Drain survey contractors and town water works keep asking us for one kit that covers their everyday pipes. I want us to make a pair of tethered pipe inspection crawlers, a large one and a small one, both run from the console we already sell. Reckon on 30 pairs a year. The large one works in bores of 400 to 750 mm. It has to take its picture from the middle of the bore, and the operator must be able to look at any spot on the wall, from straight ahead to square on, and follow a joint all the way round without stopping. The small one does straight runs of 250 to 350 mm and only looks ahead.

Both should manage 12 m a minute. A full run of tether drags about 100 N behind the large one and 30 N behind the small one. Ready to drive in, the large one can't be longer than 850 mm, or it won't turn in the chamber. The two together must stay under 36 kg, because a crew carries them all day. They need IP68, which for us means 8 m of water. When the large one dies in a pipe it gets hauled out backwards, so allow 2.5 kN at its tail, on a hook 12 mm thick. The console gives 110 V DC and up to 220 W to whichever crawler is plugged in, plus an RS-485 pair, a video pair and earth. The tether's bulkhead socket screws into M20 x 1.5.

Price sits in the middle of the market: watch the cost, but not where it lets water in. We have our own mills, lathes and assembly benches. Around us are the usual subcontractors for sheet metal, castings, gears, rubber and plastics, printing, heat treatment, plating and anodising, welding and circuit boards.

# The design

**Where the middle of the pipe is**

The bores set the large crawler. I take bought 200 x 50 air tyres on a 210 mm track. In a round pipe they rest on their outer shoulders, which have a radius of 18 mm, so the pipe's centre stands √((R−18)²−112²)−82 above the axles. That is 61 mm in a 400 bore and 257 mm in a 750 bore. A fixed camera would be about 100 mm off centre at one end or the other, so the camera has to rise by some 195 mm.

A vertical slide on the lid is the obvious lift. The lid's top is 50 mm above the axles, and 195 mm of stroke plus 60 mm of guide would reach 305 mm. The crown of a 400 pipe is at 261 mm, so the slide does not fit. A pair of arms folds flat. If they pivot at the nose of the hull, the machine is about 1.1 m long. I put the pivot near the tail, 63 mm above the axles, and lay 382 mm arms forward over the hull. Two tie rods above them keep the head level. Over 45 degrees the camera axis goes from 39 to 309 mm above the axles, which centres it in bores of 366 to 849 mm.

I estimate the head at 4.5 kg, and the arms and cover at 1.6 kg. With a little allowance, that is about 21 N m at the pivot with the arms level. Each 14 x 6.35 mm stainless arm takes half: 10,500/207 = 51 MPa.

A gear motor straight on the cross shaft would need a brake. I use a Tr 14 x 3 screw 34 mm below the shaft, with a bronze nut pushing a slotted lever. In lifting the head, the nut sees at most 21/0.034 = 620 N. At three tenths efficiency the screw needs 620 x 3/(2π x 0.3) = 1.0 N m. The motor is rated for 2 N m, and its current limit holds it to about 1.6. The lead angle, 4.4 degrees, is under the 5.9 of a friction of 0.1, so the screw holds the head with the power off. Reed switches end the travel, and 2 degrees past the upper one the nut lands flat on the housing.

**Four driven wheels in a sealed box**

The hull is 110 mm wide inside. A 42 mm gear motor strong enough for one side is 131 mm long, so it cannot lie across. Lengthwise, with its bevel pinion, it reaches 197 mm from the axle. Four of them would need 394 mm between axles that are 240 mm apart. So there are two motors side by side, one for each flank, each turning its rear axle through a 20:40 bevel pair. Three idlers carry the drive to the front axle, and an odd number keeps both wheels turning the same way. It steers by skidding.

Each side gets 9.5 N m, and 12 N m for short spells. One side carries about 12 kg, and a 400 bore wedges the tyres, so at a friction of 0.8 they pass up to 12 x 9.81/0.79 x 0.8 x 0.096 = 11.4 N m. That is within a twentieth of the 12 N m on estimated figures, so the motor may stall before the tyres slip. Skid turns have to be tested, and may call for a slower gearbox. At the 12 N m peak a spur tooth takes 400 N, or 400/(8 x 1.5 x 0.39) = 85 MPa, which is light for case-hardened steel.

The small hull is only 50 mm wide inside and cannot hold two 36 mm motors abreast. It gets one motor, two through axles and no steering, which suits straight runs. Its wheels are 144 mm across, with narrow toothed rubber tyres bonded to aluminium discs. The machine is 135 mm wide and 189 mm high.

**Seeing all round the wall**

Roll about the pipe's axis plus 90 degrees of tilt each way reaches any spot ahead of the head. Following a joint is then a single movement. Roll is endless, so the leads go through the hollow spindle to an 18-way slip ring behind it. Both axes use the same 16 mm gear motor of 0.18 N m, geared 6:1 for roll and 4:1 for tilt. The tilt motor rides inside the camera and walks round a fixed gear. Four lamps sit on the fork and turn with the roll but not with the tilt, which keeps their leads still and the tilting part small.

The head cable has six cores. It leaves the tail neck, bends where it crosses the lift's axis, and is clipped to the foot and to one arm. Inside each hull, a sintered nylon guard keeps the leads out of the gears.

**Keeping water out**

Eight metres of water is 0.08 MPa. I fill both hulls and the head with dry gas at 0.3 bar, so a shaft seal may be pushed from either side. All nine have two opposed lips rated at 1 bar each way, and they run on hardened 420 stainless. The bolted and pressed joints, and the slow lift and tilt shafts, have O-rings. The large lid is 6 mm thick over a 110 mm span: 0.75 x 0.0785 x 110²/6² = 20 MPa.

The hulls are milled from solid 6061. At 30 a year a casting would need a pattern and might be porous, and nearly every face would still be milled. A weldment would have to be machined again after welding. In steel the large hull alone, at about 1.34 litres, would add 6.9 kg and break the mass limit. Milling asks for open rooms with rounded corners and for bearing seats reached from outside, so each stub axle comes as a flanged carrier with its bearings and seal already in it.

The arms and rods are laser-cut stainless and the cover is folded from sheet. Gears are hobbed, and round parts are turned. Only the small tyre needs a mould, because I want a narrow tread shaped for the pipe. Motors, bevel gears, bearings, seals, cameras, converters and air tyres are bought.

**Putting it together and getting back in**

The idlers go into the hull first, each on its pin, then the carriers, whose gears slide on from inside. The bulkhead follows with both motors, pushed into mesh and dowelled. Guard, board and tail neck come next. The lift's gearbox is built on the lid, and its leads are long enough for the lid to lie beside the open hull. The head is built on a clean bench and hung on the arms, then come cover and wheels. The slip ring comes out with the roll plate, without disturbing the spindle. Last, both hulls and the head are filled with gas and left under water for an hour.

**What holds, and what I am trading away**

- Large bores, 400 to 750 mm: met, centred from 366 to 849 mm.
- Small bores, 250 to 350 mm: met. The tyres and the camera's top pass a bore of about 208 mm. The fixed camera sits 49 mm above centre in a 250 pipe and 6 mm below it in a 350.
- View of any spot, round without stopping: met for reach, missed for light. The lamps keep pointing forward, so a square look at the wall relies on stray light. Before release, LEDs must be added round the lens, in the camera's bezel, so that they tilt with it, and must share the lamps' present current, as the supply has none to spare; their heat, a sealed way for their leads, and any length they take from the plug's 100 mm, have to be worked out. The model doesn't have them yet, and their light has to be tested.
- Speed: met. At 30 rpm, running on the tyres' shoulders in the tightest bore, the large one makes 18.1 m/min and the small one 13.3.
- Tether drag: the motors give 190 N and 76 N against 100 and 30. Grip decides it, as the tyres need friction of up to 0.42 and 0.38. To be tested on wet, greasy pipe. If they slip, they need a softer tread or ballast.
- Length: not shown with the tether's plug. Without it, 747 mm with the camera tilted to its longest. About 100 mm is left for the plug, which must be measured; a longer one needs a shorter tail neck.
- Mass: 32 kg for the pair by estimate, to be weighed.
- IP68 at 8 m: the shaft seals are rated for 10 m. The makers must confirm the glands' and sockets' depth. To be tested.
- Tow, 2.5 kN: to be tested. The loop is 12.7 mm bar. Taken as a free beam between legs 58 mm apart, its crown sees 2500 x 58/4/201 = 180 MPa, under the 205 MPa yield of 304. The pull acts 44 mm above the lid, so the two front M4 screws take up to 2500 x 44/(2 x 25) = 2.2 kN each, against about 3.9 kN proof for class 70. A 12 mm hook has 16 mm under the crown. The welds need a proof pull. The head cable rises just behind the loop, where a hook felt for blindly may snag it, so it must be rerouted or shielded.
- Supply, 220 W: met at rated load, where wheels 134 W, lift 12 W and head about 17 W make 163 W. With both wheel motors at their 3.5 A limit it is 197 W, which leaves only a tenth for losses. A converter can take all of that, so the board must cap the total current. To be tested. The small one is fused at 3 A, which is 72 W.
- Tether socket, M20 x 1.5: met on both. It also carries the RS-485 pair, video pair and earth, but the console's pinout and protocol have to be checked.
- Price: not costed, and must be before release.

The lift has no slip clutch, so a crawler that dies with its camera up is towed out that way, and may jam. That stays open until the lift has a release. The small one has no tow point, and its socket takes the pull; unless its maker rates it for that, the tail needs an eye. Neither is built for explosive gas, so a line must be ventilated first. Methane can gather again after that, so the manual and a yellow printed plate on each crawler call for ventilation and a gas meter all through the run, and for switching off the 110 V at the meter's alarm. The plates are bonded to the large one's cover and the small one's lid. Whether the buyers' lines call for an explosion-proof build has still to be asked.

design.py (build123d, millimetres) builds the pieces and their assembly, and ends with product, the parts list, where each made piece names the folder of its shop programs. Its other words: bodies: what moves as one, the first standing still; joins: how the copies of a body hold; joints: a tree, each at 0 in the pose drawn; stops: copies that meet at the end of a range; loops: pins that close a linkage; couples: gears, screws, belts and cables; rolls: how it runs on the floor; cables: drawn only; order: each copy with the way it comes from, and how far; show: about six seconds of the product at work; along: threaded on before the wire is fixed; yearly: how many are made in a year; spec: the ratings, loads, sizes and flows of such a product; drives: what moves each axis; tools: tool points with their payload. Part 1 of 4:

FILE: design.py
"""Two tethered pipe inspection crawlers: a large one with a lifting roll-and-tilt camera, a small one with a fixed camera."""

import math
from collections import defaultdict
from contextlib import contextmanager

from build123d import *


# Both crawlers face -x. Heights count from each one's axles, and the stations of wheel parts from its middle plane.

# ---- Pose
LIFT_POSE, ROLL_POSE, TILT_POSE = 2, 13, 25
FRONT_VALVE, REAR_VALVE = 225, 324
SMALL_AT = (-820, -20)

# ---- Standards
PITCH = {2: 0.4, 2.5: 0.45, 3: 0.5, 4: 0.7, 5: 0.8, 6: 1, 8: 1.25}
CLEAR = {2: 2.4, 2.5: 2.9, 3: 3.4, 4: 4.5, 5: 5.5, 6: 6.6}
SUNK_HEAD = 2.24  # ISO 10642 head, in screw diameters
CAP_HEAD = {2: 3.8, 2.5: 4.5, 3: 5.5, 4: 7, 5: 8.5, 6: 10}  # ISO 4762
HEX_KEY = {2: 1.5, 2.5: 2, 3: 2.5, 4: 3, 5: 4, 6: 5, 8: 6}
LEAD = 0.5  # lead-in of bores and shaft ends
RUN, SLIP, PRESS, TIGHT_SEAT = 0.04, 0.02, 0.04, 0.02  # on diameter; a tight seat is N7, for an outer ring that no clip holds
DOWEL_SLIP = 0.03  # of the holes that the bulkhead's pair of dowels slides into
TIGHT_JOURNAL = 0.01  # m5, for an inner ring that no clip holds
FLAT_PLAY = 0.1  # across the milled flats of a square in its hole, or of a block in its slot
CORD_GROOVE = {1.5: (2, 1.2), 2: (2.65, 1.55), 2.5: (3.3, 1.7)}  # O-ring cord: groove width and depth
SHAFT_CLIP = {8: (7.6, 0.8, 3.2), 10: (9.6, 1, 3.3), 12: (11.5, 1, 3.3), 17: (16.2, 1, 3.8), 20: (19, 1.2, 4), 25: (23.9, 1.2, 4.4)}  # DIN 471: groove, thickness, lug
BORE_CLIP = {37: (39, 1.5, 5.5), 42: (44.5, 1.75, 5.9)}  # DIN 472
CLIP_PLAY = 0.1
BEARINGS = {"6004": (20, 42, 12), "6001": (12, 28, 8), "6805": (25, 37, 7), "6802": (15, 24, 5), "6801": (12, 21, 5), "708": (8, 22, 7), "7901": (12, 24, 6), "6701": (12, 18, 4)}
SPECIAL_BEARINGS = {"6701": "thin ball bearing 6701-2RS", "708": "angular contact ball bearing 708A", "7901": "angular contact ball bearing 7901A"}
SEAL_W, SEAL_LIP_T, SEAL_CASE_GAP = 7, 0.8, 2.5  # shaft seals
KEY, KEY_SHAFT, KEY_HUB = 5, 3, 2.3  # DIN 6885
PORT, PORT_PITCH, PLUG_L = 10, 1, 6  # fill valves, relief valves and plugs
GLAND, GLAND_THREAD_L, GLAND_H = 8, 5, 12
STUD_L = 6  # of standoffs
REED, REED_MAGNET, REED_LOBE = (18, 4, 3), (5, 2), 7  # a reed switch answers to a magnet so far from its middle
P_CLIP_W, P_CLIP_T, P_CLIP_SCREW, P_CLIP_END = 10, 1.2, 10, 15  # nylon P-clip 4
STRAP_W, STRAP_T, STRAP_HEAD = 2.5, 1, (5, 3.6, 4.7)  # cable tie
SOCKET, SOCKET_PITCH, SOCKET_THREAD_L, SOCKET_BARREL, SOCKET_H = 20, 1.5, 10, 25, 20  # tether bulkhead socket
WARNING_PLATE = (120, 34, 0.5)

# ---- Large crawler: hull
TYRE_D, TYRE_W, TYRE_MID, TYRE_SHOULDER, TYRE_WALL = 200, 50, 105, 18, 5.5
TREADS, TREAD_GAP, TREAD_DEPTH = 44, 4.5, 3.5
GEAR_M, GEAR_Z = 1.5, 40
GEAR_STEP = GEAR_M * GEAR_Z
AXLE_X = 2 * GEAR_STEP
IDLER_XS = (-GEAR_STEP, 0, GEAR_STEP)
HULL_FRONT, HULL_REAR, HULL_HALF, HULL_BOTTOM, HULL_TOP = -215, 210, 66, -42, 44
WALL, REAR_WALL, FLOOR, HULL_CHAMFER, HULL_CORNER, ROOM_CORNER = 11, 17, -32.5, 8, 6, 10
ROOM_HALF = HULL_HALF - WALL
LID_T = 6
LID_TOP = HULL_TOP + LID_T
LID_SCREWS = [(x, s * (HULL_HALF - 4)) for x in (-185, -62, 62, 185) for s in (-1, 1)] + [(HULL_FRONT + 4, s * 25) for s in (-1, 1)]
SEAL_OFFSET = 2.7  # from a room's edge to the middle of its O-ring
VALVE_AT = (42, 5)  # fill valve and, opposite, relief valve on the rear wall

# ---- Large crawler: wheel drive
CARRIER_D, CARRIER_FLANGE, CARRIER_FLANGE_T, CARRIER_PCD, CARRIER_END = 52, 74, 6, 64, 96
AXLE_D, AXLE_END_D, AXLE_COLLAR, AXLE_SEAL = 20, 17, 25, 35
AXLE_BEARING = 61
AXLE_BEARING_END = AXLE_BEARING + 2 * BEARINGS["6004"][2]
AXLE_SEAL_AT = CARRIER_END - SEAL_W - LEAD
GEAR_W, GEAR_GAP, GEAR_HUB_D, GEAR_HUB_L = 8, 1.2, 27, 5
GEAR_FACE = ROOM_HALF - GEAR_GAP - GEAR_W
GEAR_SEAT = GEAR_FACE + GEAR_W + GEAR_HUB_L
IDLER_PIN_D, IDLER_BUSH_D, IDLER_ROOT_D, IDLER_HEAD_D, IDLER_HEAD_T, IDLER_PIN_L, IDLER_RING_AT = 10, 12, 12, 15, 3, 11.8, 5
MOTOR_Y, BEVEL_Z, BEVEL_W, BEVEL_FACE = 21.5, 20, 10, 33
PINION = ("6802", 37, 55, 66)  # its two bearings, and from the axle: where each begins, and the motor's face
MOTOR_FACE, BULKHEAD_T = AXLE_X - PINION[3], PINION[3] - PINION[1]
BULKHEAD_HALF, BULKHEAD_TOP, BULKHEAD_FOOT, BULKHEAD_FOOT_HALF, BULKHEAD_FOOT_T, BULKHEAD_WAY, BULKHEAD_WAY_D = 42, 20, 33, 29, 6, -16, 11
BULKHEAD_SCREWS, BULKHEAD_DOWELS, BULKHEAD_DOWEL = [(88, 0), (108, -23), (108, 23)], [(108, -12), (108, 12)], (4, 12)
HULL_GUARD_X, HULL_GUARD_DECK, HULL_GUARD_HEM, HULL_GUARD_FOOT, HULL_GUARD_BRIDGE = (-155, MOTOR_FACE - 0.5), 33.5, 10, (-100, -80), (-65, -50)
HULL_GUARD_SCREWS = [(sum(HULL_GUARD_FOOT) / 2, y) for y in (-15, 15)]
# Gear motors: diameter, gearbox, motor with encoder, shaft, shaft length, flat length, boss, bolt circle, thread, screws
WHEEL_MOTOR = (42, 50, 81, 8, 22, 16, 25, 32, 4, 4)
SMALL_MOTOR = (36, 39.5, 57, 8, 20, 15, 22, 28, 3, 4)
LIFT_MOTOR = (28, 42, 50, 6, 20, 14, 14, 22, 3, 4)
HEAD_MOTOR = (16, 20, 24, 3, 8, 6, 6, 12, 2, 2)

# ---- Large crawler: wheels
RIM_D, RIM_T, RIM_BEVEL, BEAD_D, BEAD_HALF = 106, 5, 4, 94, 16  # rim of an ETRTO 50-94 tyre
HUB_HOLLOW, HUB_SEAT, HUB_SPLIT, HUB_PILOT_L, HUB_EYE = 56, 98, 114, 2, 34
RIM_FACE = TYRE_MID + BEAD_HALF + RIM_T
RIM_PCD, RIM_POCKET_D, RIM_POCKET_L, VALVE_R, VALVE_HOLE, VALVE_PROUD = 64, 16, 7, 33.5, 17, 5
WHEEL_KEY_L = 14

# ---- Large crawler: lift
PIVOT_X, PIVOT_Z, ARM_L, LIFT_TRAVEL = 145, 63, 382, 45
ARM_Y, ARM_T, ARM_H, ARM_HUB_R, ARM_EYE_R, ARM_SQUARE, ARM_PIN = 31, 6.35, 14, 12, 8, 11, 8
TIE_AT, TIE_Y, TIE_T, TIE_H, TIE_EYE_R, TIE_PIN, TIE_LUG_R, TIE_LUG_HALF = (9, 22), 20.1, 4.76, 9, 6.5, 6, 7, 19
TOWER_HALF, TOWER_X, TOWER_CORNER, TOWER_KNEE, TOWER_SHOULDER, TOWER_CROWN = 28, 31, 4, -3, 15, (18, 16)
LIFT_BOX_X, LIFT_BOX_HALF, LIFT_BOX_BOTTOM = (-47, 41), 24, -49
LIFT_BOX_TOP = HULL_TOP - PIVOT_Z
LIFT_FLANGE_HALF, LIFT_FLANGE_T, LIFT_SCREW_Y = 42, 12.5, 34
LIFT_BOX_SCREWS = [(x, s * LIFT_SCREW_Y) for x in (-22, 22) for s in (-1, 1)]
REST_D, REST_H, REST_RECESS = 20, 8, 2  # rubber rests of the lowered arms
RESTS = [(-190, s * (ARM_Y + ARM_T / 2)) for s in (-1, 1)]
LEVER_ROOM_HALF, LEVER_ROOM_R, LEVER_ROOM = 17.5, 7.5, ((31, -21.5), (27, -5), (19.5, 14))  # half length and top of each step
LEAD_SCREW_D, LEAD_SCREW_PITCH, LEAD_SCREW_ROOT, LEAD_SCREW_DROP = 14, 3, 10.5, 34  # Tr 14 x 3, DIN 103
LEAD_SCREW_FRONT, LEAD_SCREW_REAR, LEAD_SCREW_PLAY = -46, LEVER_ROOM[0][0], 0.1  # where its bearings begin, and its end float
LEAD_SCREW_THREAD, LEAD_SCREW_COLLAR_D, LEAD_SCREW_COLLAR_L, LEAD_SCREW_BORE_L = (-27, 30), 15, 8, 15
NUT_L, NUT_HALF, NUT_H, NUT_PIN, NUT_PIN_END, SLIDE, SLIDE_T = 31, 9, 24, 8, 17, 12, 6
LEVER_HUB_R, LEVER_L, LEVER_TIP_R, LEVER_WEB, LEVER_SLOT, LEVER_GAP = 13, 43, 4, 14.5, 21.5, NUT_HALF + 0.2
LEVER_HALF = LEVER_GAP + SLIDE_T
LEVER_ANGLE = -90 + LIFT_TRAVEL / 2  # from the arm's tail, so that it hangs plumb at half lift
LIFT_STOP = LIFT_TRAVEL / 2 + math.degrees(math.atan((LEVER_ROOM[0][0] - NUT_L / 2) / LEAD_SCREW_DROP))  # past the end switch the nut lands flat on the room's wall
PAN, PAN_SCREWS, PAN_CHANNEL = (66, 47, 5), (58, 39), 6
LIFT_SHAFT_D, LIFT_BUSH_D, LIFT_BUSH_FLANGE, LIFT_RING_AT, LIFT_BUSH_RING_AT, LIFT_KEY_L = 15, 20, 24, 26, 22, 25
LIFT_PLATE, LIFT_PLATE_CHAMFER = (46, 28, 5), 8
LIFT_PLATE_SCREWS = [(y, z) for y in (-18, 18) for z in (-5.5, 5.5)]
COVER_T, COVER_R, COVER_SLOPE, COVER_TOP, COVER_HEM, COVER_FLAT_HALF = 1.52, 2, 29, 36, -10, 19.5
COVER_ROOF, COVER_SKIRT, COVER_KNEE = (-313, -6), (-375, -15), (20, 23)  # behind the tyre the flank is cut back, clear of the head cable
ARM_CLIP_X, FOOT_CLIP_AT = -100, (183, 44.5)  # screws of the head cable's clips
COVER_POST_L, COVER_POSTS = 30, (-290, -45)
COVER_HALF = ARM_Y + ARM_T + COVER_POST_L
COVER_FLANK = (COVER_HALF - COVER_FLAT_HALF - COVER_R) / math.cos(math.radians(COVER_SLOPE))

# ---- Large crawler: head. The carriage counts from its pivot, the roll housing from its front, fork and camera from the tilt axis
CARRIAGE_FRONT, CARRIAGE_PLATE, CARRIAGE_REAR, CARRIAGE_HALF, CARRIAGE_BOTTOM = -19, -9, 10, 46.5, -82
CARRIAGE_SLOT, CARRIAGE_SLOT_BOTTOM, CARRIAGE_WELL, CARRIAGE_WELL_FLOOR, CARRIAGE_PILOT_L, CARRIAGE_GLAND_Z = (30.5, 39.5), -26, 24, 5, 3, -6
CARRIAGE_POCKET, CARRIAGE_POCKET_FLOOR, CARRIAGE_SEATS = 74, -13, {1: -13, -1: 3}  # seats of the upper and the lower screws
CARRIAGE_PORT, ROLL_PORT = (-4, -68), (20, 50)
ROLL_DROP, ROLL_SIDE, ROLL_L, ROLL_CORNER, ROLL_SCREW = 24, 90, 62, 12, 35
ROLL_ROOM, ROLL_WALL, ROLL_BEARING, ROLL_SEAL, ROLL_RING = 80, 28, 10, 40, 82.5
ROLL_BEARING_END = ROLL_BEARING + 2 * BEARINGS["6805"][2]
HEAD_M, HEAD_PINION_Z, ROLL_Z, TILT_Z, HEAD_PINION_W = 0.5, 18, 108, 72, 5
ROLL_MESH, TILT_MESH = (HEAD_M * (z + HEAD_PINION_Z) / 2 for z in (ROLL_Z, TILT_Z))
ROLL_GEAR, ROLL_GEAR_WEB, ROLL_KEY, ROLL_KEY_L, ROLL_HUB_D, ROLL_NECK_D, ROLL_NECK_L, ROLL_INDEX_R = (29, 37), 33, 3, 6, 32, 27, 2.5, 22.5
ROLL_KEY_AT = ROLL_GEAR_WEB - ROLL_KEY_L / 2
ROLL_POST_L, ROLL_POST_R, ROLL_PLATE_D, HEAD_PLATE_T = 10, 33, 76, 2.5
SPINDLE_D, SPINDLE_SEAL_D, SPINDLE_FLANGE, SPINDLE_FLANGE_T, SPINDLE_PCD, SPINDLE_END, SPINDLE_WAY, SPINDLE_RING = 25, 28, 52, 4, 40, 36, 16, 24
SLIP_D, SLIP_L, SLIP_FLANGE, SLIP_PCD, SLIP_STUB, SLIP_SLEEVE_L, HEAD_PLUG = 12.5, 26, 24, 19, 6, 5, (12, 22)
FORK_GAP, FORK_REAR, FORK_BASE, FORK_TIP, FORK_IN, FORK_OUT, FORK_ARM_H, FORK_BASE_H, FORK_FILLET = 2, 80, 60, -18, 37, 55, 44, 64, 7.5
FORK_MID = (FORK_IN + FORK_OUT) / 2
FORK_WAY_X, FORK_WAY_D, FORK_CROSS, FORK_ROOM, FORK_GLAND_Y = 69, 9, (12, 1.5), 22, 22
TRUNNION_D, TRUNNION_ROOT_D, TRUNNION_STEP, TRUNNION_FLANGE, TRUNNION_FLANGE_T, TRUNNION_PCD = 18, 20, FORK_MID - FORK_WAY_D / 2, 35, 3, 27
TRUNNION_SQUARE, TRUNNION_END, TRUNNION_WAY, TRUNNION_CROSS, TRUNNION_CROSS_AT, TRUNNION_PLAY = 9, 21, 6, 7, FORK_MID, 0.15
TRUNNION_RINGS = ((TRUNNION_D, 33.3), (TRUNNION_D, 37.8), (TRUNNION_ROOT_D, 51.7))  # the inner two clear the mouth of the leads' way as they go in
TILT_GEAR, TILT_BEARING, TILT_TRAVEL, TILT_STOP_R, TILT_STOP_PIN, TILT_STOP_DEPTH = (20.8, 25.5), 28, 90, 14.5, (3, 20), 2.5
TILT_SENSOR, TILT_MAGNET = (8, 3), (TRUNNION_WAY, 2.5)
CAM_FRONT, CAM_REAR, CAM_HALF, CAM_H, CAM_SPLIT, CAM_CHAMFER = -42, 51, 36, 28, 19, 8
CAM_END_WALL, CAM_ROOM_HALF, CAM_FLOOR, CAM_CORNER, CAM_EYE, CAM_RING = 11, 27, -21, 6, 21, (24, 2.5)
CAM_SCREWS, CAM_LID_SEAT = [(x, y) for x in (-27, 36) for y in (-32.7, 32.7)], 21.5
BEZEL_D, BEZEL_L, CAM_WINDOW, WINDOW_T = 56, 15, 31, 3
CAM_WINDOW_GAP, NOSE_LAND, NOSE_GAP = 0.25, 5, 0.6  # no metal bears on the back of a window, at any tolerance of the glass
BEZEL_SCREWS = [(y, z) for y in (-22, 22) for z in (-6.5, 6.5)]
ZOOM, ZOOM_HALF, ZOOM_H, ZOOM_LENS = (-29, 11), 16, 18, (20, -35)
SLED, SLED_FACE, SLED_WALL, SLED_CRADLE = (-24, 34), 18, (-8, 32), 5.5
ZOOM_SCREWS, SLED_SCREWS = [(-17, 0), (2, 0)], [(9, -21.5), (-19, 21.5), (-19, -21.5)]
LAMP_Y, LAMP_Z, LAMP_D, LAMP_L, LAMP_TAIL_D, LAMP_TAIL_L, LAMP_BEZEL_D, LAMP_BEZEL_L = 75, 27, 37, 46, 26, 18, 42, 22
FINS, FIN_PITCH, FIN_GAP, FIN_DEPTH = 10, 3.8, 1.5, 2
LAMP_THREAD, LAMP_NOSE, LAMP_CUP, LAMP_FLOOR, LAMP_LED_R = 33, 11, 25, 10, 8.8
BRACKET_T, BRACKET_R, BRACKET_SCREW_Z, BRIDGE_T, BRIDGE_SLIT, BRIDGE_SEAT = 3.04, 20, 13, 10, 2.5, 3.5

# ---- Large crawler: tail
NECK_Z, NECK_D, NECK_L, NECK_FLANGE, NECK_FLANGE_T, NECK_PCD, NECK_PILOT, NECK_WAY, NECK_GLAND, NECK_FLAT = 21, 32, 52, 54, 6, 44, 24, 18.5, 33, 14.5
LOOP_D, LOOP_HALF, LOOP_R, LOOP_LEAN, LOOP_L, LOOP_SET = 12.7, 29, 19, 32, 22.5, 8
LUG_X, LUG_W, LUG_AT, FOOT_T = (177, 202), 20, (189.5, 25), 8
FOOT_SCREWS = [(HULL_REAR - 6.5, y) for y in (-45.5, 45.5)]
FOOT_TOES = [(x, y) for x, y in LID_SCREWS if x > LUG_X[0]]  # the last lid screws hold the foot down against the tow

# ---- Electrics
BOARD_T, BOARD_POST = 1.6, 5
BOARD, BOARD_HOLES, BOARD_X, BRIDGES_Y, GAP_PAD = (78, 96), (68, 78), -150, -18, (64, 12)
HEAD_BOARD_EYE, HEAD_BOARD_NOTCH = 14, 22
PLUGS = {"left motor": (-22, -30), "lift motor": (0, -30), "right motor": (22, -30), "left encoder": (-20, -42), "lift encoder": (-4, -42), "lift ends": (7, -42), "right encoder": (20, -42),
         "power": (-21, 40), "sensor": (-9, 42), "tether": (5, 42), "head": (20, 42)}
HEAD_PLUGS = {"cable": (-15, 2), "index": (-25, 9), "roll motor": (19, -16), "camera": (2, -13), "tilt and lamps": (12, 15)}
CONVERTER, CONVERTER_HOLES, CONVERTER_X = (61, 58, 13), (50.8, 48.3), 152.5
SENSOR, SENSOR_HOLES, SENSOR_AT = (36, 18, 6), 28, (-30, -24)
EARTH_AT, S_EARTH_AT, S_LID_EARTH_AT = (158, -38), (107, -14), (76, -19)
TERMINAL_T, TERMINAL_L, TERMINAL_BARREL, LOCK_WASHER_T = 0.75, 17, 3.3, 0.9
LED_WIRE_D, BULLET_L = 9, 40
LEAD_D, WIRE_D = 4, 1.5  # sheathed leads, and bundles of fine wire
REED_LEAD_D, REED_LEAD_DROP, REED_TIE_X, SADDLE_GAP = 1, 14.7, 46, 2  # the end switches' leads run under the lift motor

# ---- Small crawler
S_TYRE_D, S_TEETH, S_TOOTH_GAP, S_TOOTH_H, S_DISC_D, S_DISC_FLANGE, S_DISC_PAD = 144, 44, 4.4, 3.5, 112, 126, 92
S_DISC, S_TYRE_AT, S_PAD_T = (45, 67), 47.5, 0.6
S_GEAR_M, S_GEAR_Z, S_BEVEL_Z, S_BEVEL_W = 1, 39, 40, 6.5
S_GEAR_STEP = S_GEAR_M * S_GEAR_Z
S_AXLE_X = 2 * S_GEAR_STEP
S_IDLER_XS = (-S_GEAR_STEP, 0, S_GEAR_STEP)
S_END, S_HALF, S_BOTTOM, S_TOP, S_FLOOR, S_CHAMFER, S_LID_T, S_LID_CHAMFER, S_CORNER = 124, 36, -30, 38, -21.3, 6, 10, 7, 8
S_ROOM_HALF = S_HALF - WALL
S_LID_SCREWS = [(x, s * (S_HALF - 4.5)) for x in (-60, 60) for s in (-1, 1)] + [(e * (S_END - 4.5), s * 15) for e in (-1, 1) for s in (-1, 1)]
S_VALVE_X = -104
S_CARRIER_D, S_CARRIER_FLANGE, S_CARRIER_FLANGE_T, S_CARRIER_PCD, S_CARRIER_END = 36, 53, 4, 44, 43.5
S_AXLE_D, S_AXLE_END, S_BEARING, S_SEAL, S_PIN, S_PIN_L, S_HUB_D = 12, 61, 26, 22, 3, 20, 20
S_GEAR_FACE = S_ROOM_HALF - GEAR_GAP - GEAR_W
S_GEAR_PIN, S_BEVEL_PIN, S_WHEEL_PIN = 12, 21.5, 47.6
S_PINION = ("6801", 24, 36, 47)
S_MOTOR_X, S_BRACKET_T = S_AXLE_X - S_PINION[3], S_PINION[3] - S_PINION[1]
S_MOTOR_Y, S_BRACKET_HALF, S_BRACKET_TOP, S_FOOT, S_FOOT_T = -6, 18.5, 16, 10.5, 5
S_BRACKET_SCREWS, S_BRACKET_DOWELS, S_BRACKET_DOWEL = [(60.5, S_MOTOR_Y + y) for y in (-14.5, 14.5)], [(x, S_MOTOR_Y) for x in (36, 60.5)], (3, 10)
GUARD_END, GUARD_DECK, GUARD_T, GUARD_FOOT, GUARD_FOOT_T, GUARD_WAY = 102, 21.3, 1.5, (10, 12), 3, (-64, S_MOTOR_Y, 12)
GUARD_SCREWS = [(s * (GUARD_END - 6), -2) for s in (-1, 1)]
NOSE_X, NOSE_HALF, NOSE_BOTTOM, NOSE_TOP, NOSE_WAY_X, NOSE_RING = -168, 30, -18, 7, -157, 10
UPRIGHT_T, UPRIGHT_SHOULDER, UPRIGHT_SCREW_Y, UPRIGHT_ROOM, UPRIGHT_ROOM_L, UPRIGHT_RING = 19, 86, 19, 30, 14, 33
S_CAM_Z, S_CAM_SIDE, S_CAM_CHAMFER, S_CAM_L, S_CAP_D, S_CAP_L = 88, 50, 7, 65, 58, 27
S_CAM_SCREWS = [(y, z) for y in (-20.5, 20.5) for z in (-10, 10)]
S_CAM_THREAD, S_CAM_NOSE, S_CAM_CUP, S_CAM_FLOOR, S_CAM_BORE, S_CAM_WALL, S_LENS, S_LED_R, S_LED_WIRE_R = 48, 15, 40, 13, 25, 7.5, 14, 15.5, 10.5
TAIL_SLOPE, TAIL_FACE_L, TAIL_BOTTOM, BLOCK_DOWN, BLOCK, BLOCK_L, BLOCK_SCREW, BLOCK_WAY, BLOCK_RING = 37, 47, -6, 27, 36, 46, 12.7, 12, 22
S_BOARD, S_BOARD_HOLES, S_BOARD_X, S_CONVERTER, S_CONVERTER_HOLES, S_CONVERTER_X = (46, 80), (38, 48), -14, (64, 26, 11), 56, 68
S_PLUGS = {"encoder": (-16, -33), "motor": (-6, -30), "camera": (10, -33), "power": (-6, 30), "tether": (16, 33)}  # they open toward the board's ends

X, Y, Z = Vector(1, 0, 0), Vector(0, 1, 0), Vector(0, 0, 1)
FLIP = Rot(180, 0, 0)
STANDING = (Align.CENTER, Align.CENTER, Align.MIN)


def sind(angle):
    return math.sin(math.radians(angle))


def cosd(angle):
    return math.cos(math.radians(angle))


def on(origin, z, x=None):
    """The place at origin whose z axis points along z."""
    z = Vector(z)
    return Plane(origin, x_dir=x or (X if abs(z.X) < 0.5 else Y), z_dir=z).location


def axle(x, side, angle=0):
    """The place on an axle line at the middle plane, with z outward on that side."""
    return on((x, 0, 0), Y * side, Vector(cosd(angle), 0, sind(angle)))


def bolt_circle(pcd, count=4, start=45, z=0):
    return [(pcd / 2 * cosd(start + k * 360 / count), pcd / 2 * sind(start + k * 360 / count), z) for k in range(count)]


def grid(sizes):
    return [(a * sizes[0] / 2, b * sizes[1] / 2) for a in (-1, 1) for b in (-1, 1)]


def motor_screws(motor):
    return bolt_circle(motor[7], motor[9], 45 if motor[9] == 4 else 90)


def down_tail(distance):
    """The place on the small crawler's sloping tail, so far down from its upper edge."""
    return on((S_END + distance * sind(TAIL_SLOPE), 0, S_TOP - distance * cosd(TAIL_SLOPE)), (cosd(TAIL_SLOPE), 0, sind(TAIL_SLOPE)), Y)


VENT_PORT = on((ROLL_PORT[0], -ROLL_SIDE / 2, ROLL_PORT[1]), -Y)  # opened to flush the head with dry gas
LOOP_SEAT = on((LUG_AT[0], 0, LUG_AT[1]), (sind(LOOP_LEAN), 0, cosd(LOOP_LEAN)), Y)  # on the lugs' sloping tops, above the lid
PURGE_PORT = on((NOSE_X + UPRIGHT_T / 2, -(S_CAM_SIDE - S_CAM_CHAMFER) / 2, S_CAM_Z + (S_CAM_SIDE - S_CAM_CHAMFER) / 2), (0, -1, 1))


# ================================================================ Features

def half_section(*corners):
    """Half the section of a turned piece, from corners (diameter, z) or (diameter, z, chamfer)."""
    plain = [Vector(c[0] / 2, c[1]) for c in corners]
    points = []
    for k, corner in enumerate(corners):
        if len(corner) > 2 and corner[2]:
            points += [plain[k] + (plain[n % len(plain)] - plain[k]).normalized() * corner[2] for n in (k - 1, k + 1)]
        else:
            points.append(plain[k])
    return Plane.XZ * Face(Wire.make_polygon(points))


class Bore(BasePartObject):
    """A hole down from its place, in steps of (diameter, depth), with a 45 degree lead-in at the mouth and, if asked, a drill's point."""

    def __init__(self, *steps, lead=0, point=False):
        corners, top = [(0, 0), (steps[0][0] + 2 * lead, 0)], lead
        for d, depth in steps:
            corners += [(d, -top), (d, -depth)]
            top = depth
        super().__init__(Solid.revolve(half_section(*dict.fromkeys(corners + [(0, -top - 0.3 * d * point)])), 360, Axis.Z), mode=Mode.SUBTRACT)


class Tapped(Bore):
    """A blind thread, with its core hole two pitches deeper or as deep as given."""

    def __init__(self, d, depth, pitch=None, core=None, point=False):
        pitch = pitch or PITCH[d]
        super().__init__((d, depth), (tap_drill(d, pitch), core or depth + 2 * pitch), point=point)


class Sunk(Bore):
    """A clearance hole, countersunk for ISO 10642."""

    def __init__(self, d, depth):
        super().__init__((CLEAR[d], depth), lead=(SUNK_HEAD * d - CLEAR[d]) / 2)


class Reamed(Bore):
    """A blind reamed hole, with its drilled hole a little deeper."""

    def __init__(self, d, depth):
        super().__init__((d, depth), (round(d - 0.2, 1), depth + 1.2))


class PinionSeat(BasePartObject):
    """The seat of a bevel pinion's two bearings, down from its place, and on the far side that of its motor's boss."""

    def __init__(self, pinion, motor):
        size, front, rear, face = pinion
        _, outside, wide = BEARINGS[size]
        seat, shoulder, boss = outside - TIGHT_SEAT, front - rear - wide, front - face + 2.5
        super().__init__(Solid.revolve(half_section((0, 0), (seat + 2 * LEAD, 0), (seat, -LEAD), (seat, shoulder), (outside - 2, shoulder), (outside - 2, boss), (motor[6], boss), (motor[6], front - face), (0, front - face)), 360, Axis.Z), mode=Mode.SUBTRACT)


class IdlerSeat(BasePartObject):
    """The seat of an idler's pin in a wall, with a lead-in for its O-ring."""

    def __init__(self):
        head = IDLER_HEAD_D + 0.5
        super().__init__(Solid.revolve(half_section((0, 0), (head, 0), (head, -IDLER_HEAD_T), (IDLER_ROOT_D, -IDLER_HEAD_T, 0.3), (IDLER_ROOT_D, -WALL), (0, -WALL)), 360, Axis.Z), mode=Mode.SUBTRACT)


class Groove(BasePartObject):
    """A ring between two diameters, from z upward, cut away."""

    def __init__(self, d0, d1, z, width):
        super().__init__(Solid.revolve(half_section((d0, z), (d1, z), (d1, z + width), (d0, z + width)), 360, Axis.Z), mode=Mode.SUBTRACT)


class ClipGroove(Groove):
    """The circlip's groove on a shaft of d; the clip bears at z and lies on that side of it."""

    def __init__(self, d, z, side):
        root, thick, _ = SHAFT_CLIP[d]
        super().__init__(root, d + 1, min(z, z + side * (thick + CLIP_PLAY)), thick + CLIP_PLAY)


class RingGroove(Groove):
    """The groove, down from its place, for an O-ring of that bore in a flat face."""

    def __init__(self, bore, cord=1.5):
        width, depth = CORD_GROOVE[cord]
        super().__init__(bore + cord - width, bore + cord + width, -depth, depth)


class Block(BasePartObject):
    """A box between limits along x, y and z; r rounds its upright edges."""

    def __init__(self, x, y, z, r=0, mode=Mode.ADD):
        (x0, x1), (y0, y1), (z0, z1) = (sorted(v) if isinstance(v, tuple) else (-v, v) for v in (x, y, z))
        box = Solid.make_box(x1 - x0, y1 - y0, z1 - z0, Plane((x0, y0, z0)))
        super().__init__(box.fillet(r, box.edges().filter_by(Axis.Z)) if r else box, mode=mode)


class Keyseat(BasePartObject):
    """A closed keyway along z in the +x side of a shaft of d."""

    def __init__(self, d, z, length, width=KEY, depth=KEY_SHAFT):
        with BuildSketch(Plane((d / 2 - depth, 0, z), x_dir=Z, z_dir=X), mode=Mode.PRIVATE) as slot:
            SlotOverall(length, width)
        super().__init__(Solid.extrude(slot.sketch.face(), X * width), mode=Mode.SUBTRACT)


def tap_drill(d, pitch):
    return {8: 6.8}.get(d, d - pitch) if pitch == PITCH.get(d) else d - pitch


def track(x, half, r, offset, z):
    """The rounded rectangle that runs so far outside a room, at height z."""
    with BuildSketch(Plane(((x[0] + x[1]) / 2, 0, z))) as outline:
        RectangleRounded(x[1] - x[0] + 2 * offset, 2 * (half + offset), r + offset)
    return outline.sketch.face()


def cord_groove(x, half, r, z, cord):
    """The outline of the O-ring's groove round a room."""
    width = CORD_GROOVE[cord][0]
    return Face(track(x, half, r, SEAL_OFFSET + width / 2, z).outer_wire(), [track(x, half, r, SEAL_OFFSET - width / 2, z).outer_wire()])


HULL_ROOM = ((HULL_FRONT + WALL, HULL_REAR - REAR_WALL), ROOM_HALF, ROOM_CORNER)
TOWER_WINDOW = ((PIVOT_X - TOWER_X - 0.2, PIVOT_X + TOWER_X + 0.2), TOWER_HALF + 0.2, TOWER_CORNER)
TOWER_SEALED = (TOWER_WINDOW[0], LIFT_SCREW_Y + 2, TOWER_CORNER)  # its O-ring runs outside the gearbox's screws
CAM_ROOM = ((CAM_FRONT + CAM_END_WALL, CAM_REAR - CAM_END_WALL), CAM_ROOM_HALF, CAM_CORNER)
S_ROOM = ((WALL - S_END, S_END - WALL), S_ROOM_HALF, S_CORNER)


def backlash(module):
    return round(0.04 + 0.06 * module, 2)


def half_tooth(module, teeth, r, play):
    """Half the angle, in degrees, of a 20 degree involute tooth at radius r."""
    base = module * teeth / 2 * cosd(20)
    involute = lambda a: math.tan(a) - a
    return math.degrees((math.pi * module / 2 - play) / (module * teeth) + involute(math.radians(20)) - involute(math.acos(min(base / r, 1))))


def gear_outline(module, teeth, play=None):
    """Involute teeth, the first on +x."""
    pitch_r = module * teeth / 2
    root, tip = pitch_r - 1.25 * module, pitch_r + module
    start = max(root, pitch_r * cosd(20))
    at = lambda r, k, side: Vector(r, 0).rotate(Axis.Z, k * 360 / teeth + side * half_tooth(module, teeth, r, play or backlash(module)))
    edges = []
    for k in range(teeth):
        for side in (-1, 1):
            edges.append(Edge.make_three_point_arc(*(at(r, k, side) for r in (start, (2 * start + tip) / 3, tip))))
            if start > root:
                edges.append(Edge.make_line(at(root, k, side), at(start, k, side)))
        edges += [Edge.make_line(at(tip, k, -1), at(tip, k, 1)), Edge.make_line(at(root, k, 1), at(root, k + 1, -1))]
    return Face(Wire(edges))


def belt_round(*circles):
    """The outline drawn tight round circles (x, y, r), given anticlockwise."""
    ends = []
    for (x0, y0, r0), (x1, y1, r1) in zip(circles, circles[1:] + circles[:1]):
        angle = math.degrees(math.atan2(y1 - y0, x1 - x0) - math.acos((r0 - r1) / math.hypot(x1 - x0, y1 - y0)))
        ends.append((angle, Vector(x0 + r0 * cosd(angle), y0 + r0 * sind(angle)), Vector(x1 + r1 * cosd(angle), y1 + r1 * sind(angle))))
    edges = []
    for k, (x, y, r) in enumerate(circles):
        middle = ends[k - 1][0] + (ends[k][0] - ends[k - 1][0]) % 360 / 2
        edges += [Edge.make_three_point_arc(ends[k - 1][2], (x + r * cosd(middle), y + r * sind(middle)), ends[k][1]), Edge.make_line(*ends[k][1:])]
    return Face(Wire(edges))


# ================================================================ Large crawler: hull and wheel drive

def make_hull():
    with BuildPart() as hull:
        Block((HULL_FRONT, HULL_REAR), HULL_HALF, (HULL_BOTTOM, HULL_TOP), HULL_CORNER)
        with Locations(*[Location((0, s * HULL_HALF, HULL_BOTTOM), (45, 0, 0)) for s in (-1, 1)]):
            Box(-3 * HULL_FRONT, HULL_CHAMFER * math.sqrt(2), HULL_CHAMFER * math.sqrt(2), mode=Mode.SUBTRACT)  # bilges, to clear the pipe
        Block(*HULL_ROOM[:2], (FLOOR, HULL_TOP), ROOM_CORNER, Mode.SUBTRACT)
        extrude(cord_groove(*HULL_ROOM, HULL_TOP, 2), CORD_GROOVE[2][1], dir=-Z, mode=Mode.SUBTRACT)
        with Locations(*[(x, y, HULL_TOP) for x, y in LID_SCREWS]):
            Tapped(4, 10)
        with Locations(*[(x, y, HULL_TOP) for x, y in FOOT_SCREWS]):
            Tapped(6, 13)
        with Locations(*[(x, y, FLOOR) for x, y in (*BULKHEAD_SCREWS, EARTH_AT)]):
            Tapped(4, 7.1, core=8.2)
        with Locations(*[(x, y, FLOOR) for x, y in BULKHEAD_DOWELS]):
            Reamed(BULKHEAD_DOWEL[0] + DOWEL_SLIP, BULKHEAD_DOWEL[1] - BULKHEAD_FOOT_T + 0.5)  # the dowels are tight in the bulkhead only
        with Locations(*[(x, y, FLOOR) for x, y in floor_screws()]):
            Tapped(3, 7)
        for side in (-1, 1):
            with Locations(*[axle(x, side) * Pos(0, 0, HULL_HALF) for x in (-AXLE_X, AXLE_X)]):
                Bore((CARRIER_D, WALL), lead=1)
                with Locations(*bolt_circle(CARRIER_PCD)):
                    Tapped(5, 7.5)
            with Locations(*[axle(x, side) * Pos(0, 0, HULL_HALF) for x in IDLER_XS]):
                IdlerSeat()
        with Locations(on((HULL_REAR, 0, NECK_Z), X)):
            Bore((NECK_PILOT, REAR_WALL), lead=1)
            with Locations(*bolt_circle(NECK_PCD)):
                Tapped(4, 9.5)
        with Locations(*hull_ports()):
            Tapped(PORT, 9, PORT_PITCH, REAR_WALL)
    return hull.part


def hull_ports():
    return [on((HULL_REAR, s * VALVE_AT[0], VALVE_AT[1]), X) for s in (1, -1)]


def floor_screws():
    """The M3 threads in the hull's floor: board, converter, sensor module, guard."""
    return [(BOARD_X + x, y) for y, x in grid(BOARD_HOLES)] + [(CONVERTER_X + x, y) for x, y in grid(CONVERTER_HOLES)] + [(SENSOR_AT[0] + s * SENSOR_HOLES / 2, SENSOR_AT[1]) for s in (-1, 1)] + HULL_GUARD_SCREWS


def make_lid():
    with BuildPart() as lid:
        Block((HULL_FRONT, HULL_REAR), HULL_HALF, (0, LID_T), HULL_CORNER)
        Block(*TOWER_WINDOW[:2], (0, LID_T), TOWER_CORNER, Mode.SUBTRACT)
        extrude(cord_groove(*TOWER_SEALED, 0, 1.5), CORD_GROOVE[1.5][1], dir=Z, mode=Mode.SUBTRACT)
        with Locations(*[(x, y, LID_T) for x, y in LID_SCREWS]):
            Bore((CLEAR[4], LID_T))
        with Locations(*[(x, y, LID_T) for x, y in FOOT_SCREWS]):
            Bore((CLEAR[6], LID_T))
        with Locations(*[(PIVOT_X + x, y, LID_T) for x, y in LIFT_BOX_SCREWS]):
            Sunk(4, LID_T)
        with Locations(*[(x, y, LID_T) for x, y in RESTS]):
            Bore((REST_D + 0.5, REST_RECESS))
    return lid.part


def make_bearing_carrier():
    seat, flange = BEARINGS["6004"][1], HULL_HALF + CARRIER_FLANGE_T
    with BuildPart() as carrier:
        revolve(half_section((seat, ROOM_HALF, LEAD), (CARRIER_D - RUN, ROOM_HALF, 1), (CARRIER_D - RUN, HULL_HALF), (CARRIER_FLANGE, HULL_HALF, LEAD), (CARRIER_FLANGE, flange, LEAD),
                             (CARRIER_D, flange), (CARRIER_D, CARRIER_END, 2), (AXLE_SEAL, CARRIER_END, LEAD), (AXLE_SEAL, AXLE_SEAL_AT), (AXLE_SEAL - 2, AXLE_SEAL_AT),
                             (AXLE_SEAL - 2, AXLE_BEARING_END), (seat, AXLE_BEARING_END)), Axis.Z)
        root, thick, _ = BORE_CLIP[seat]
        Groove(seat - 1, root, AXLE_BEARING - thick - CLIP_PLAY, thick + CLIP_PLAY)
        Groove(CARRIER_D - 3, CARRIER_D, AXLE_BEARING + 1, CORD_GROOVE[2][0])
        with Locations(*bolt_circle(CARRIER_PCD, z=flange)):
            Bore((CLEAR[5], CARRIER_FLANGE_T))
    return carrier.part


def stub_axle(face):
    """A stub axle whose innermost gear begins at face."""
    start, end, seat = face - 2.6, HUB_SPLIT + HUB_PILOT_L - 0.5, AXLE_END_D - SLIP
    with BuildPart() as stub:
        revolve(half_section((0, start), (seat, start, LEAD), (seat, GEAR_SEAT), (AXLE_COLLAR, GEAR_SEAT), (AXLE_COLLAR, AXLE_BEARING), (AXLE_D, AXLE_BEARING),
                             (AXLE_D, HUB_SEAT, LEAD), (seat, HUB_SEAT), (seat, end, LEAD), (0, end)), Axis.Z)
        ClipGroove(AXLE_END_D, face, -1)
        ClipGroove(AXLE_D, AXLE_BEARING_END, 1)
        Keyseat(AXLE_END_D, (face + GEAR_SEAT) / 2, gear_key_length(face))
        Keyseat(AXLE_END_D, (HUB_SEAT + end) / 2, WHEEL_KEY_L)
        with Locations((0, 0, end)):
            Tapped(6, 16)
    return stub.part


def gear_key_length(face):
    return round(GEAR_SEAT - face - 1)


def make_front_axle():
    return stub_axle(GEAR_FACE)


def make_rear_axle():
    return stub_axle(BEVEL_FACE)


def make_axle_gear():
    with BuildPart() as gear:
        extrude(gear_outline(GEAR_M, GEAR_Z), GEAR_W, dir=Z)
        revolve(half_section((0, 0), (GEAR_HUB_D + 4, 0), (GEAR_HUB_D + 4, GEAR_W), (GEAR_HUB_D, GEAR_W, 1), (GEAR_HUB_D, GEAR_W + GEAR_HUB_L), (0, GEAR_W + GEAR_HUB_L)), Axis.Z)
        with Locations((0, 0, GEAR_W + GEAR_HUB_L)):
            Bore((AXLE_END_D, GEAR_W + GEAR_HUB_L), lead=LEAD)
        Block((0, AXLE_END_D / 2 + KEY_HUB), KEY / 2, (0, GEAR_W + GEAR_HUB_L), mode=Mode.SUBTRACT)
    return gear.part


def idler(module, teeth):
    with BuildPart() as gear:
        extrude(gear_outline(module, teeth), GEAR_W, dir=Z)
        with Locations((0, 0, GEAR_W)):
            Bore((IDLER_BUSH_D, GEAR_W), lead=1)
    return gear.part


def make_idler_gear():
    return idler(GEAR_M, GEAR_Z)


def make_idler_pin():  # pressed in from outside, flush with the wall; z = 0 at the wall's inner face
    journal, root = IDLER_PIN_D - RUN, IDLER_ROOT_D + PRESS
    with BuildPart() as pin:
        revolve(half_section((0, -IDLER_PIN_L), (journal, -IDLER_PIN_L, LEAD), (journal, 0), (root, 0, LEAD), (root, WALL - IDLER_HEAD_T), (IDLER_HEAD_D, WALL - IDLER_HEAD_T),
                             (IDLER_HEAD_D, WALL, 0.3), (0, WALL)), Axis.Z)
        ClipGroove(IDLER_PIN_D, -GEAR_GAP - GEAR_W - 0.1, -1)
        Groove(IDLER_ROOT_D - 2.5, IDLER_HEAD_D, IDLER_RING_AT, CORD_GROOVE[1.5][0])
    return pin.part


def make_motor_bulkhead():  # x = 0 at the motors' faces
    with BuildPart() as bulkhead:
        Block((0, BULKHEAD_T), BULKHEAD_HALF, (FLOOR, BULKHEAD_TOP))
        Block((0, BULKHEAD_T + BULKHEAD_FOOT), BULKHEAD_FOOT_HALF, (FLOOR, FLOOR + BULKHEAD_FOOT_T))
        with Locations(on((BULKHEAD_T, 0, PIVOT_Z - LEAD_SCREW_DROP), X)):
            Bore((LIFT_MOTOR[0] + 2 * SADDLE_GAP, BULKHEAD_T))  # saddle under the lift motor and the end switches' leads
        with Locations(on((BULKHEAD_T, 0, BULKHEAD_WAY), X), on((0, 0, BULKHEAD_WAY), -X)):
            Bore((BULKHEAD_WAY_D, BULKHEAD_T), lead=0.8)  # way of the supply, the tether's pairs and the head cable
        with Locations(*[on((BULKHEAD_T, s * MOTOR_Y, 0), X) for s in (-1, 1)]):
            PinionSeat(PINION, WHEEL_MOTOR)
            with Locations(*motor_screws(WHEEL_MOTOR)):
                Bore((CLEAR[4], BULKHEAD_T))
        for d, spots in ((CLEAR[4], BULKHEAD_SCREWS), (BULKHEAD_DOWEL[0], BULKHEAD_DOWELS)):
            with Locations(*[(x - MOTOR_FACE, y, FLOOR + BULKHEAD_FOOT_T) for x, y in spots]):
                Bore((d, BULKHEAD_FOOT_T))
    return bulkhead.part


def make_hull_guard():  # parts both gear trains and the bevel gears from the board and the lid's slack leads
    (front, rear), half, wall = HULL_GUARD_X, ROOM_HALF - 0.5, BULKHEAD_HALF - GUARD_T
    top, over_motors = HULL_GUARD_DECK + GUARD_T, WHEEL_MOTOR[0] / 2 + 0.5
    with BuildPart() as guard:
        Block(HULL_GUARD_X, (wall, half), (FLOOR, top))
        Block((rear - GUARD_T, rear), (LIFT_MOTOR[0] / 2 + SADDLE_GAP, half), (over_motors, HULL_TOP - 0.5))
        Block((front + GUARD_T, rear), (BULKHEAD_HALF, half), (FLOOR, HULL_GUARD_DECK), mode=Mode.SUBTRACT)
        Block((HULL_GUARD_FOOT[1], rear), half, (FLOOR, HULL_GUARD_HEM), mode=Mode.SUBTRACT)  # below the hem the motor is the wall
        mirror(about=Plane.XZ)
        Block(HULL_GUARD_BRIDGE, wall, (over_motors, over_motors + GUARD_T))
        Block(HULL_GUARD_FOOT, wall, (FLOOR, FLOOR + GUARD_FOOT_T))
        with Locations(*[(x, y, FLOOR + GUARD_FOOT_T) for x, y in HULL_GUARD_SCREWS]):
            Bore((CLEAR[3], GUARD_FOOT_T))
    return guard.part


def make_wheel_hub():
    back, face, end = TYRE_MID - BEAD_HALF - RIM_T, TYRE_MID - BEAD_HALF, HUB_SPLIT + HUB_PILOT_L
    with BuildPart() as hub:
        revolve(half_section((HUB_HOLLOW, back, 1), (RIM_D, back, RIM_BEVEL), (RIM_D, face), (BEAD_D, face), (BEAD_D, HUB_SPLIT, LEAD), (HUB_EYE - RUN, HUB_SPLIT), (HUB_EYE - RUN, end, LEAD),
                             (AXLE_END_D, end), (AXLE_END_D, HUB_SEAT, 0.3), (HUB_HOLLOW, HUB_SEAT)), Axis.Z)
        Block((0, AXLE_END_D / 2 + KEY_HUB), KEY / 2, (HUB_SEAT, end), mode=Mode.SUBTRACT)
        Block((VALVE_R - 6, BEAD_D), 6, (TYRE_MID - 5, HUB_SPLIT), 5, Mode.SUBTRACT)  # way of the tyre's valve
        with Locations(*bolt_circle(RIM_PCD, z=HUB_SPLIT)):
            Tapped(6, 13)
    return hub.part


def make_rim_plate():
    face = TYRE_MID + BEAD_HALF
    with BuildPart() as rim:
        revolve(half_section((HUB_EYE, HUB_SPLIT, LEAD), (BEAD_D, HUB_SPLIT, 1), (BEAD_D, face), (RIM_D, face), (RIM_D, RIM_FACE, RIM_BEVEL), (HUB_EYE, RIM_FACE, LEAD)), Axis.Z)
        with Locations(*bolt_circle(RIM_PCD, z=RIM_FACE)):
            Bore((RIM_POCKET_D, RIM_POCKET_L), (CLEAR[6], RIM_FACE - HUB_SPLIT))
        with Locations((VALVE_R, 0, RIM_FACE)):
            Bore((VALVE_HOLE, RIM_FACE - HUB_SPLIT))
    return rim.part


def make_tail_neck():  # z = 0 on the hull's rear wall; the gland stands on +x
    with BuildPart() as neck:
        revolve(half_section((NECK_WAY, -7, 1), (NECK_PILOT - RUN, -7, LEAD), (NECK_PILOT - RUN, 0), (NECK_FLANGE, 0, LEAD), (NECK_FLANGE, NECK_FLANGE_T, LEAD), (NECK_D, NECK_FLANGE_T),
                             (NECK_D, NECK_L, 1), (NECK_WAY, NECK_L)), Axis.Z)
        Groove(NECK_PILOT - 2.5, NECK_PILOT, -4.5, CORD_GROOVE[1.5][0])
        with Locations((0, 0, NECK_L)):
            Bore((SOCKET, SOCKET_THREAD_L + 2.5))
        with Locations(*bolt_circle(NECK_PCD, z=NECK_FLANGE_T)):
            Bore((CLEAR[4], NECK_FLANGE_T))
        with Locations(on((NECK_D / 2, 0, NECK_GLAND), X)):
            Bore((14, NECK_D / 2 - NECK_FLAT), (GLAND, NECK_D / 2))
    return neck.part


def make_loop_foot():  # z = 0 on the lid
    with BuildPart() as foot:
        Block((LUG_X[0], HULL_REAR), HULL_HALF, (0, FOOT_T), HULL_CORNER)
        with Locations((0, -LOOP_HALF), (0, LOOP_HALF)):
            Block(LUG_X, LUG_W / 2, (0, LUG_AT[1] + 8), 3)
        split(bisect_by=Plane(LOOP_SEAT), keep=Keep.BOTTOM)
        with Locations(*[LOOP_SEAT * Pos(y, 0) for y in (-LOOP_HALF, LOOP_HALF)]):
            Bore((LOOP_D + 0.1, LOOP_SET))
        with Locations(*[(x, y, FOOT_T) for x, y in FOOT_SCREWS]):
            Bore((CLEAR[6], FOOT_T))
        with Locations(*[(x, y, FOOT_T) for x, y in FOOT_TOES]):
            Bore((CLEAR[4], FOOT_T))
        with Locations((*FOOT_CLIP_AT, FOOT_T)):
            Bore((4, FOOT_T))
    return foot.part


def make_tow_loop():
    with BuildPart() as loop:
        with BuildLine(Plane.XZ):
            FilletPolyline((-LOOP_HALF, -LOOP_SET), (-LOOP_HALF, LOOP_L), (LOOP_HALF, LOOP_L), (LOOP_HALF, -LOOP_SET), radius=LOOP_R)
        with BuildSketch(Plane((-LOOP_HALF, 0, -LOOP_SET))):
            Circle(LOOP_D / 2)
        sweep()
    return loop.part

# ================================================================ Large crawler: lift

def make_lift_housing():  # origin on the lift's axis
    (front, rear), (narrow, high), wide = LIFT_BOX_X, TOWER_CROWN, TOWER_X - 4
    with BuildPart() as housing:
        Block(TOWER_X, TOWER_HALF, (LIFT_BOX_TOP, TOWER_SHOULDER), TOWER_CORNER)
        Block(TOWER_X, TIE_LUG_HALF, (TOWER_SHOULDER, TIE_AT[1] + TIE_LUG_R))
        outline = belt_round((-wide, LIFT_BOX_BOTTOM, 4), (wide, LIFT_BOX_BOTTOM, 4), (wide, TOWER_KNEE, 4), (narrow, high, 4), (*TIE_AT, TIE_LUG_R), (-narrow, high, 4), (-wide, TOWER_KNEE, 4))
        extrude(Plane.XZ * outline, TOWER_HALF, both=True, mode=Mode.INTERSECT)
        Block(LIFT_BOX_X, LIFT_BOX_HALF, (LIFT_BOX_BOTTOM, LIFT_BOX_TOP))
        Block(LIFT_BOX_X, LIFT_FLANGE_HALF, (LIFT_BOX_TOP - LIFT_FLANGE_T, LIFT_BOX_TOP))
        for half, top in LEVER_ROOM:
            Block(half, LEVER_ROOM_HALF, (LIFT_BOX_BOTTOM, top), LEVER_ROOM_R, Mode.SUBTRACT)
        with Locations(on((front, 0, -LEAD_SCREW_DROP), -X)):
            Bore((BEARINGS["7901"][1], 8.5), (BEARINGS["708"][1] - TIGHT_SEAT, LEAD_SCREW_REAR + BEARINGS["708"][2] - front), (16, rear - front), lead=LEAD)
            with Locations(*LIFT_PLATE_SCREWS):
                Tapped(3, 8)
        for side in (-1, 1):
            with Locations(on((0, side * TOWER_HALF, 0), Y * side)):
                Bore((LIFT_BUSH_D, TOWER_HALF), lead=LEAD)
            with Locations(on((TIE_AT[0], side * TIE_LUG_HALF, TIE_AT[1]), Y * side)):
                Tapped(5, 11)
        with Locations(*[(x, y, LIFT_BOX_TOP) for x, y in LIFT_BOX_SCREWS]):
            Tapped(4, 9.1)
        with Locations(*[on((x, y, LIFT_BOX_BOTTOM), -Z) for x, y in grid(PAN_SCREWS)]):
            Tapped(3, 6.5)
    return housing.part


def make_lift_pan():  # keeps the grease in and carries the two end switches; z = 0 on the housing
    long, wide, thick = PAN
    with BuildPart() as pan:
        Block(long / 2, wide / 2, (0, thick), 3)
        Block(long / 2, PAN_CHANNEL / 2, (thick - REED[2], thick), mode=Mode.SUBTRACT)
        with Locations(*[(x, y, thick) for x, y in grid(PAN_SCREWS)]):
            Bore((CLEAR[3], thick))
    return pan.part


def make_lift_motor_plate():  # z = 0 at the motor's face
    wide, high, thick = LIFT_PLATE
    pilot = LEAD_SCREW_FRONT - LIFT_BOX_X[0] - LEAD_SCREW_PLAY
    with BuildPart() as plate:
        Block(wide / 2, high / 2, (0, thick))
        chamfer(plate.edges().filter_by(Axis.Z), LIFT_PLATE_CHAMFER)  # clear of the bevel pinions
        Cylinder((BEARINGS["7901"][1] - RUN) / 2, thick + pilot, align=STANDING)  # enters the housing and stops the bearing's outer ring
        with Locations((0, 0, thick + pilot)):
            Bore((BEARINGS["7901"][1] - 4.5, pilot))
            with Locations(*motor_screws(LIFT_MOTOR)):
                Bore((CLEAR[3], thick + pilot), lead=(SUNK_HEAD * 3 - CLEAR[3]) / 2 + pilot)  # countersunk through the pilot
        with Locations((0, 0, thick)):
            Bore((LIFT_MOTOR[6], thick))
            with Locations(*LIFT_PLATE_SCREWS):
                Bore((CLEAR[3], thick))
    return plate.part


def make_lead_screw():  # single start, right hand, self-locking; z = 0 under the lift's axis
    (front, _, front_w), (rear, _, rear_w), (start, end) = BEARINGS["7901"], BEARINGS["708"], LEAD_SCREW_THREAD
    collar, root, flank = LEAD_SCREW_FRONT + front_w, LEAD_SCREW_ROOT, (LEAD_SCREW_D - LEAD_SCREW_ROOT) / 2
    with BuildPart() as screw:
        revolve(half_section((0, LEAD_SCREW_FRONT), (front, LEAD_SCREW_FRONT, LEAD), (front, collar), (LEAD_SCREW_COLLAR_D, collar), (LEAD_SCREW_COLLAR_D, collar + LEAD_SCREW_COLLAR_L),
                             (root, collar + LEAD_SCREW_COLLAR_L), (root, start), (LEAD_SCREW_D, start), (LEAD_SCREW_D, end - flank), (root, end), (root, LEAD_SCREW_REAR), (rear, LEAD_SCREW_REAR),
                             (rear, LEAD_SCREW_REAR + rear_w, LEAD), (0, LEAD_SCREW_REAR + rear_w)), Axis.Z)
        with Locations(on((0, 0, LEAD_SCREW_FRONT), -Z)):
            Bore((LIFT_MOTOR[3], LEAD_SCREW_BORE_L), (LIFT_MOTOR[3] - 0.2, LEAD_SCREW_BORE_L + 1.5), lead=LEAD)
        with Locations(on((LEAD_SCREW_COLLAR_D / 2, 0, collar + LEAD_SCREW_COLLAR_L / 2), X)):
            Bore((4, LEAD_SCREW_COLLAR_D / 2))
    return screw.part


def make_lift_nut():  # the thread runs along x, the pins along z, and the magnet lies on -y
    with BuildPart() as nut:
        Block(NUT_L / 2, NUT_H / 2, NUT_HALF)
        Cylinder((NUT_PIN - RUN) / 2, 2 * NUT_PIN_END)
        for side in (-1, 1):
            ClipGroove(NUT_PIN, side * (LEVER_HALF + CLIP_PLAY), side)
        with Locations(on((NUT_L / 2, 0, 0), X)):
            Bore((LEAD_SCREW_D, NUT_L))
        with Locations(on((0, -NUT_H / 2, 0), -Y)):
            Bore((REED_MAGNET[0] + 0.1, REED_MAGNET[1]))
    return nut.part


def make_slide_block():
    with BuildPart() as block:
        Block((SLIDE - FLAT_PLAY) / 2, (SLIDE - FLAT_PLAY) / 2, (0, SLIDE_T), 1)
        with Locations((0, 0, SLIDE_T)):
            Bore((NUT_PIN, SLIDE_T), lead=0.3)
    return block.part


def make_lift_lever():  # its two slotted cheeks straddle the nut
    with BuildPart() as lever:
        with BuildSketch() as outline:
            Rectangle(LEVER_L, 2 * LEVER_HUB_R, align=(Align.MIN, Align.CENTER))
            fillet(outline.vertices().group_by(Axis.X)[-1], LEVER_TIP_R)
            Circle(LEVER_HUB_R)
            with Locations((LEVER_SLOT + LEVER_L / 2, 0)):
                SlotOverall(LEVER_L, SLIDE, mode=Mode.SUBTRACT)
        extrude(amount=LEVER_HALF, both=True)
        with BuildSketch(Plane.XZ):
            with Locations((LEVER_WEB + LEVER_L / 2, 0)):
                RectangleRounded(LEVER_L, 2 * LEVER_GAP, 4.2)
        extrude(amount=LEVER_HUB_R, both=True, mode=Mode.SUBTRACT)
        with Locations((0, 0, LEVER_HALF)):
            Bore((LIFT_SHAFT_D, 2 * LEVER_HALF), lead=LEAD)
        Block((0, LIFT_SHAFT_D / 2 + KEY_HUB), KEY / 2, LEVER_HALF, mode=Mode.SUBTRACT)
    return lever.part


def make_lift_shaft():
    d, end = LIFT_SHAFT_D - RUN, ARM_Y + ARM_T - 0.3
    with BuildPart() as shaft:
        revolve(half_section((0, -end), (d, -end, LEAD), (d, end, LEAD), (0, end)), Axis.Z)
        Keyseat(LIFT_SHAFT_D, 0, LIFT_KEY_L)
        for side in (-1, 1):
            Groove(LIFT_SHAFT_D - 2.5, LIFT_SHAFT_D, side * LIFT_RING_AT - 1, CORD_GROOVE[1.5][0])
            with BuildSketch(Plane.XY.offset(side * ARM_Y)):
                Circle(LIFT_SHAFT_D)
                Rectangle(ARM_SQUARE - FLAT_PLAY, ARM_SQUARE - FLAT_PLAY, rotation=-LEVER_ANGLE, mode=Mode.SUBTRACT)
            extrude(amount=side * ARM_T, mode=Mode.SUBTRACT)
            with Locations(on((0, 0, side * end), Z * side)):
                Tapped(5, 10.5)
    return shaft.part


def make_lift_bush():
    start, end = LEVER_HALF + 0.2, ARM_Y - 0.2  # the lever and the arm run against its ends
    bore, shank = LIFT_SHAFT_D + SLIP, LIFT_BUSH_D + PRESS  # the bore closes by as much when it is pressed in
    with BuildPart() as bush:
        revolve(half_section((bore, start, LEAD), (shank, start, LEAD), (shank, TOWER_HALF), (LIFT_BUSH_FLANGE, TOWER_HALF), (LIFT_BUSH_FLANGE, end, LEAD), (bore, end)), Axis.Z)
        Groove(LIFT_BUSH_D - 2.5, LIFT_BUSH_FLANGE, LIFT_BUSH_RING_AT, CORD_GROOVE[1.5][0])
    return bush.part
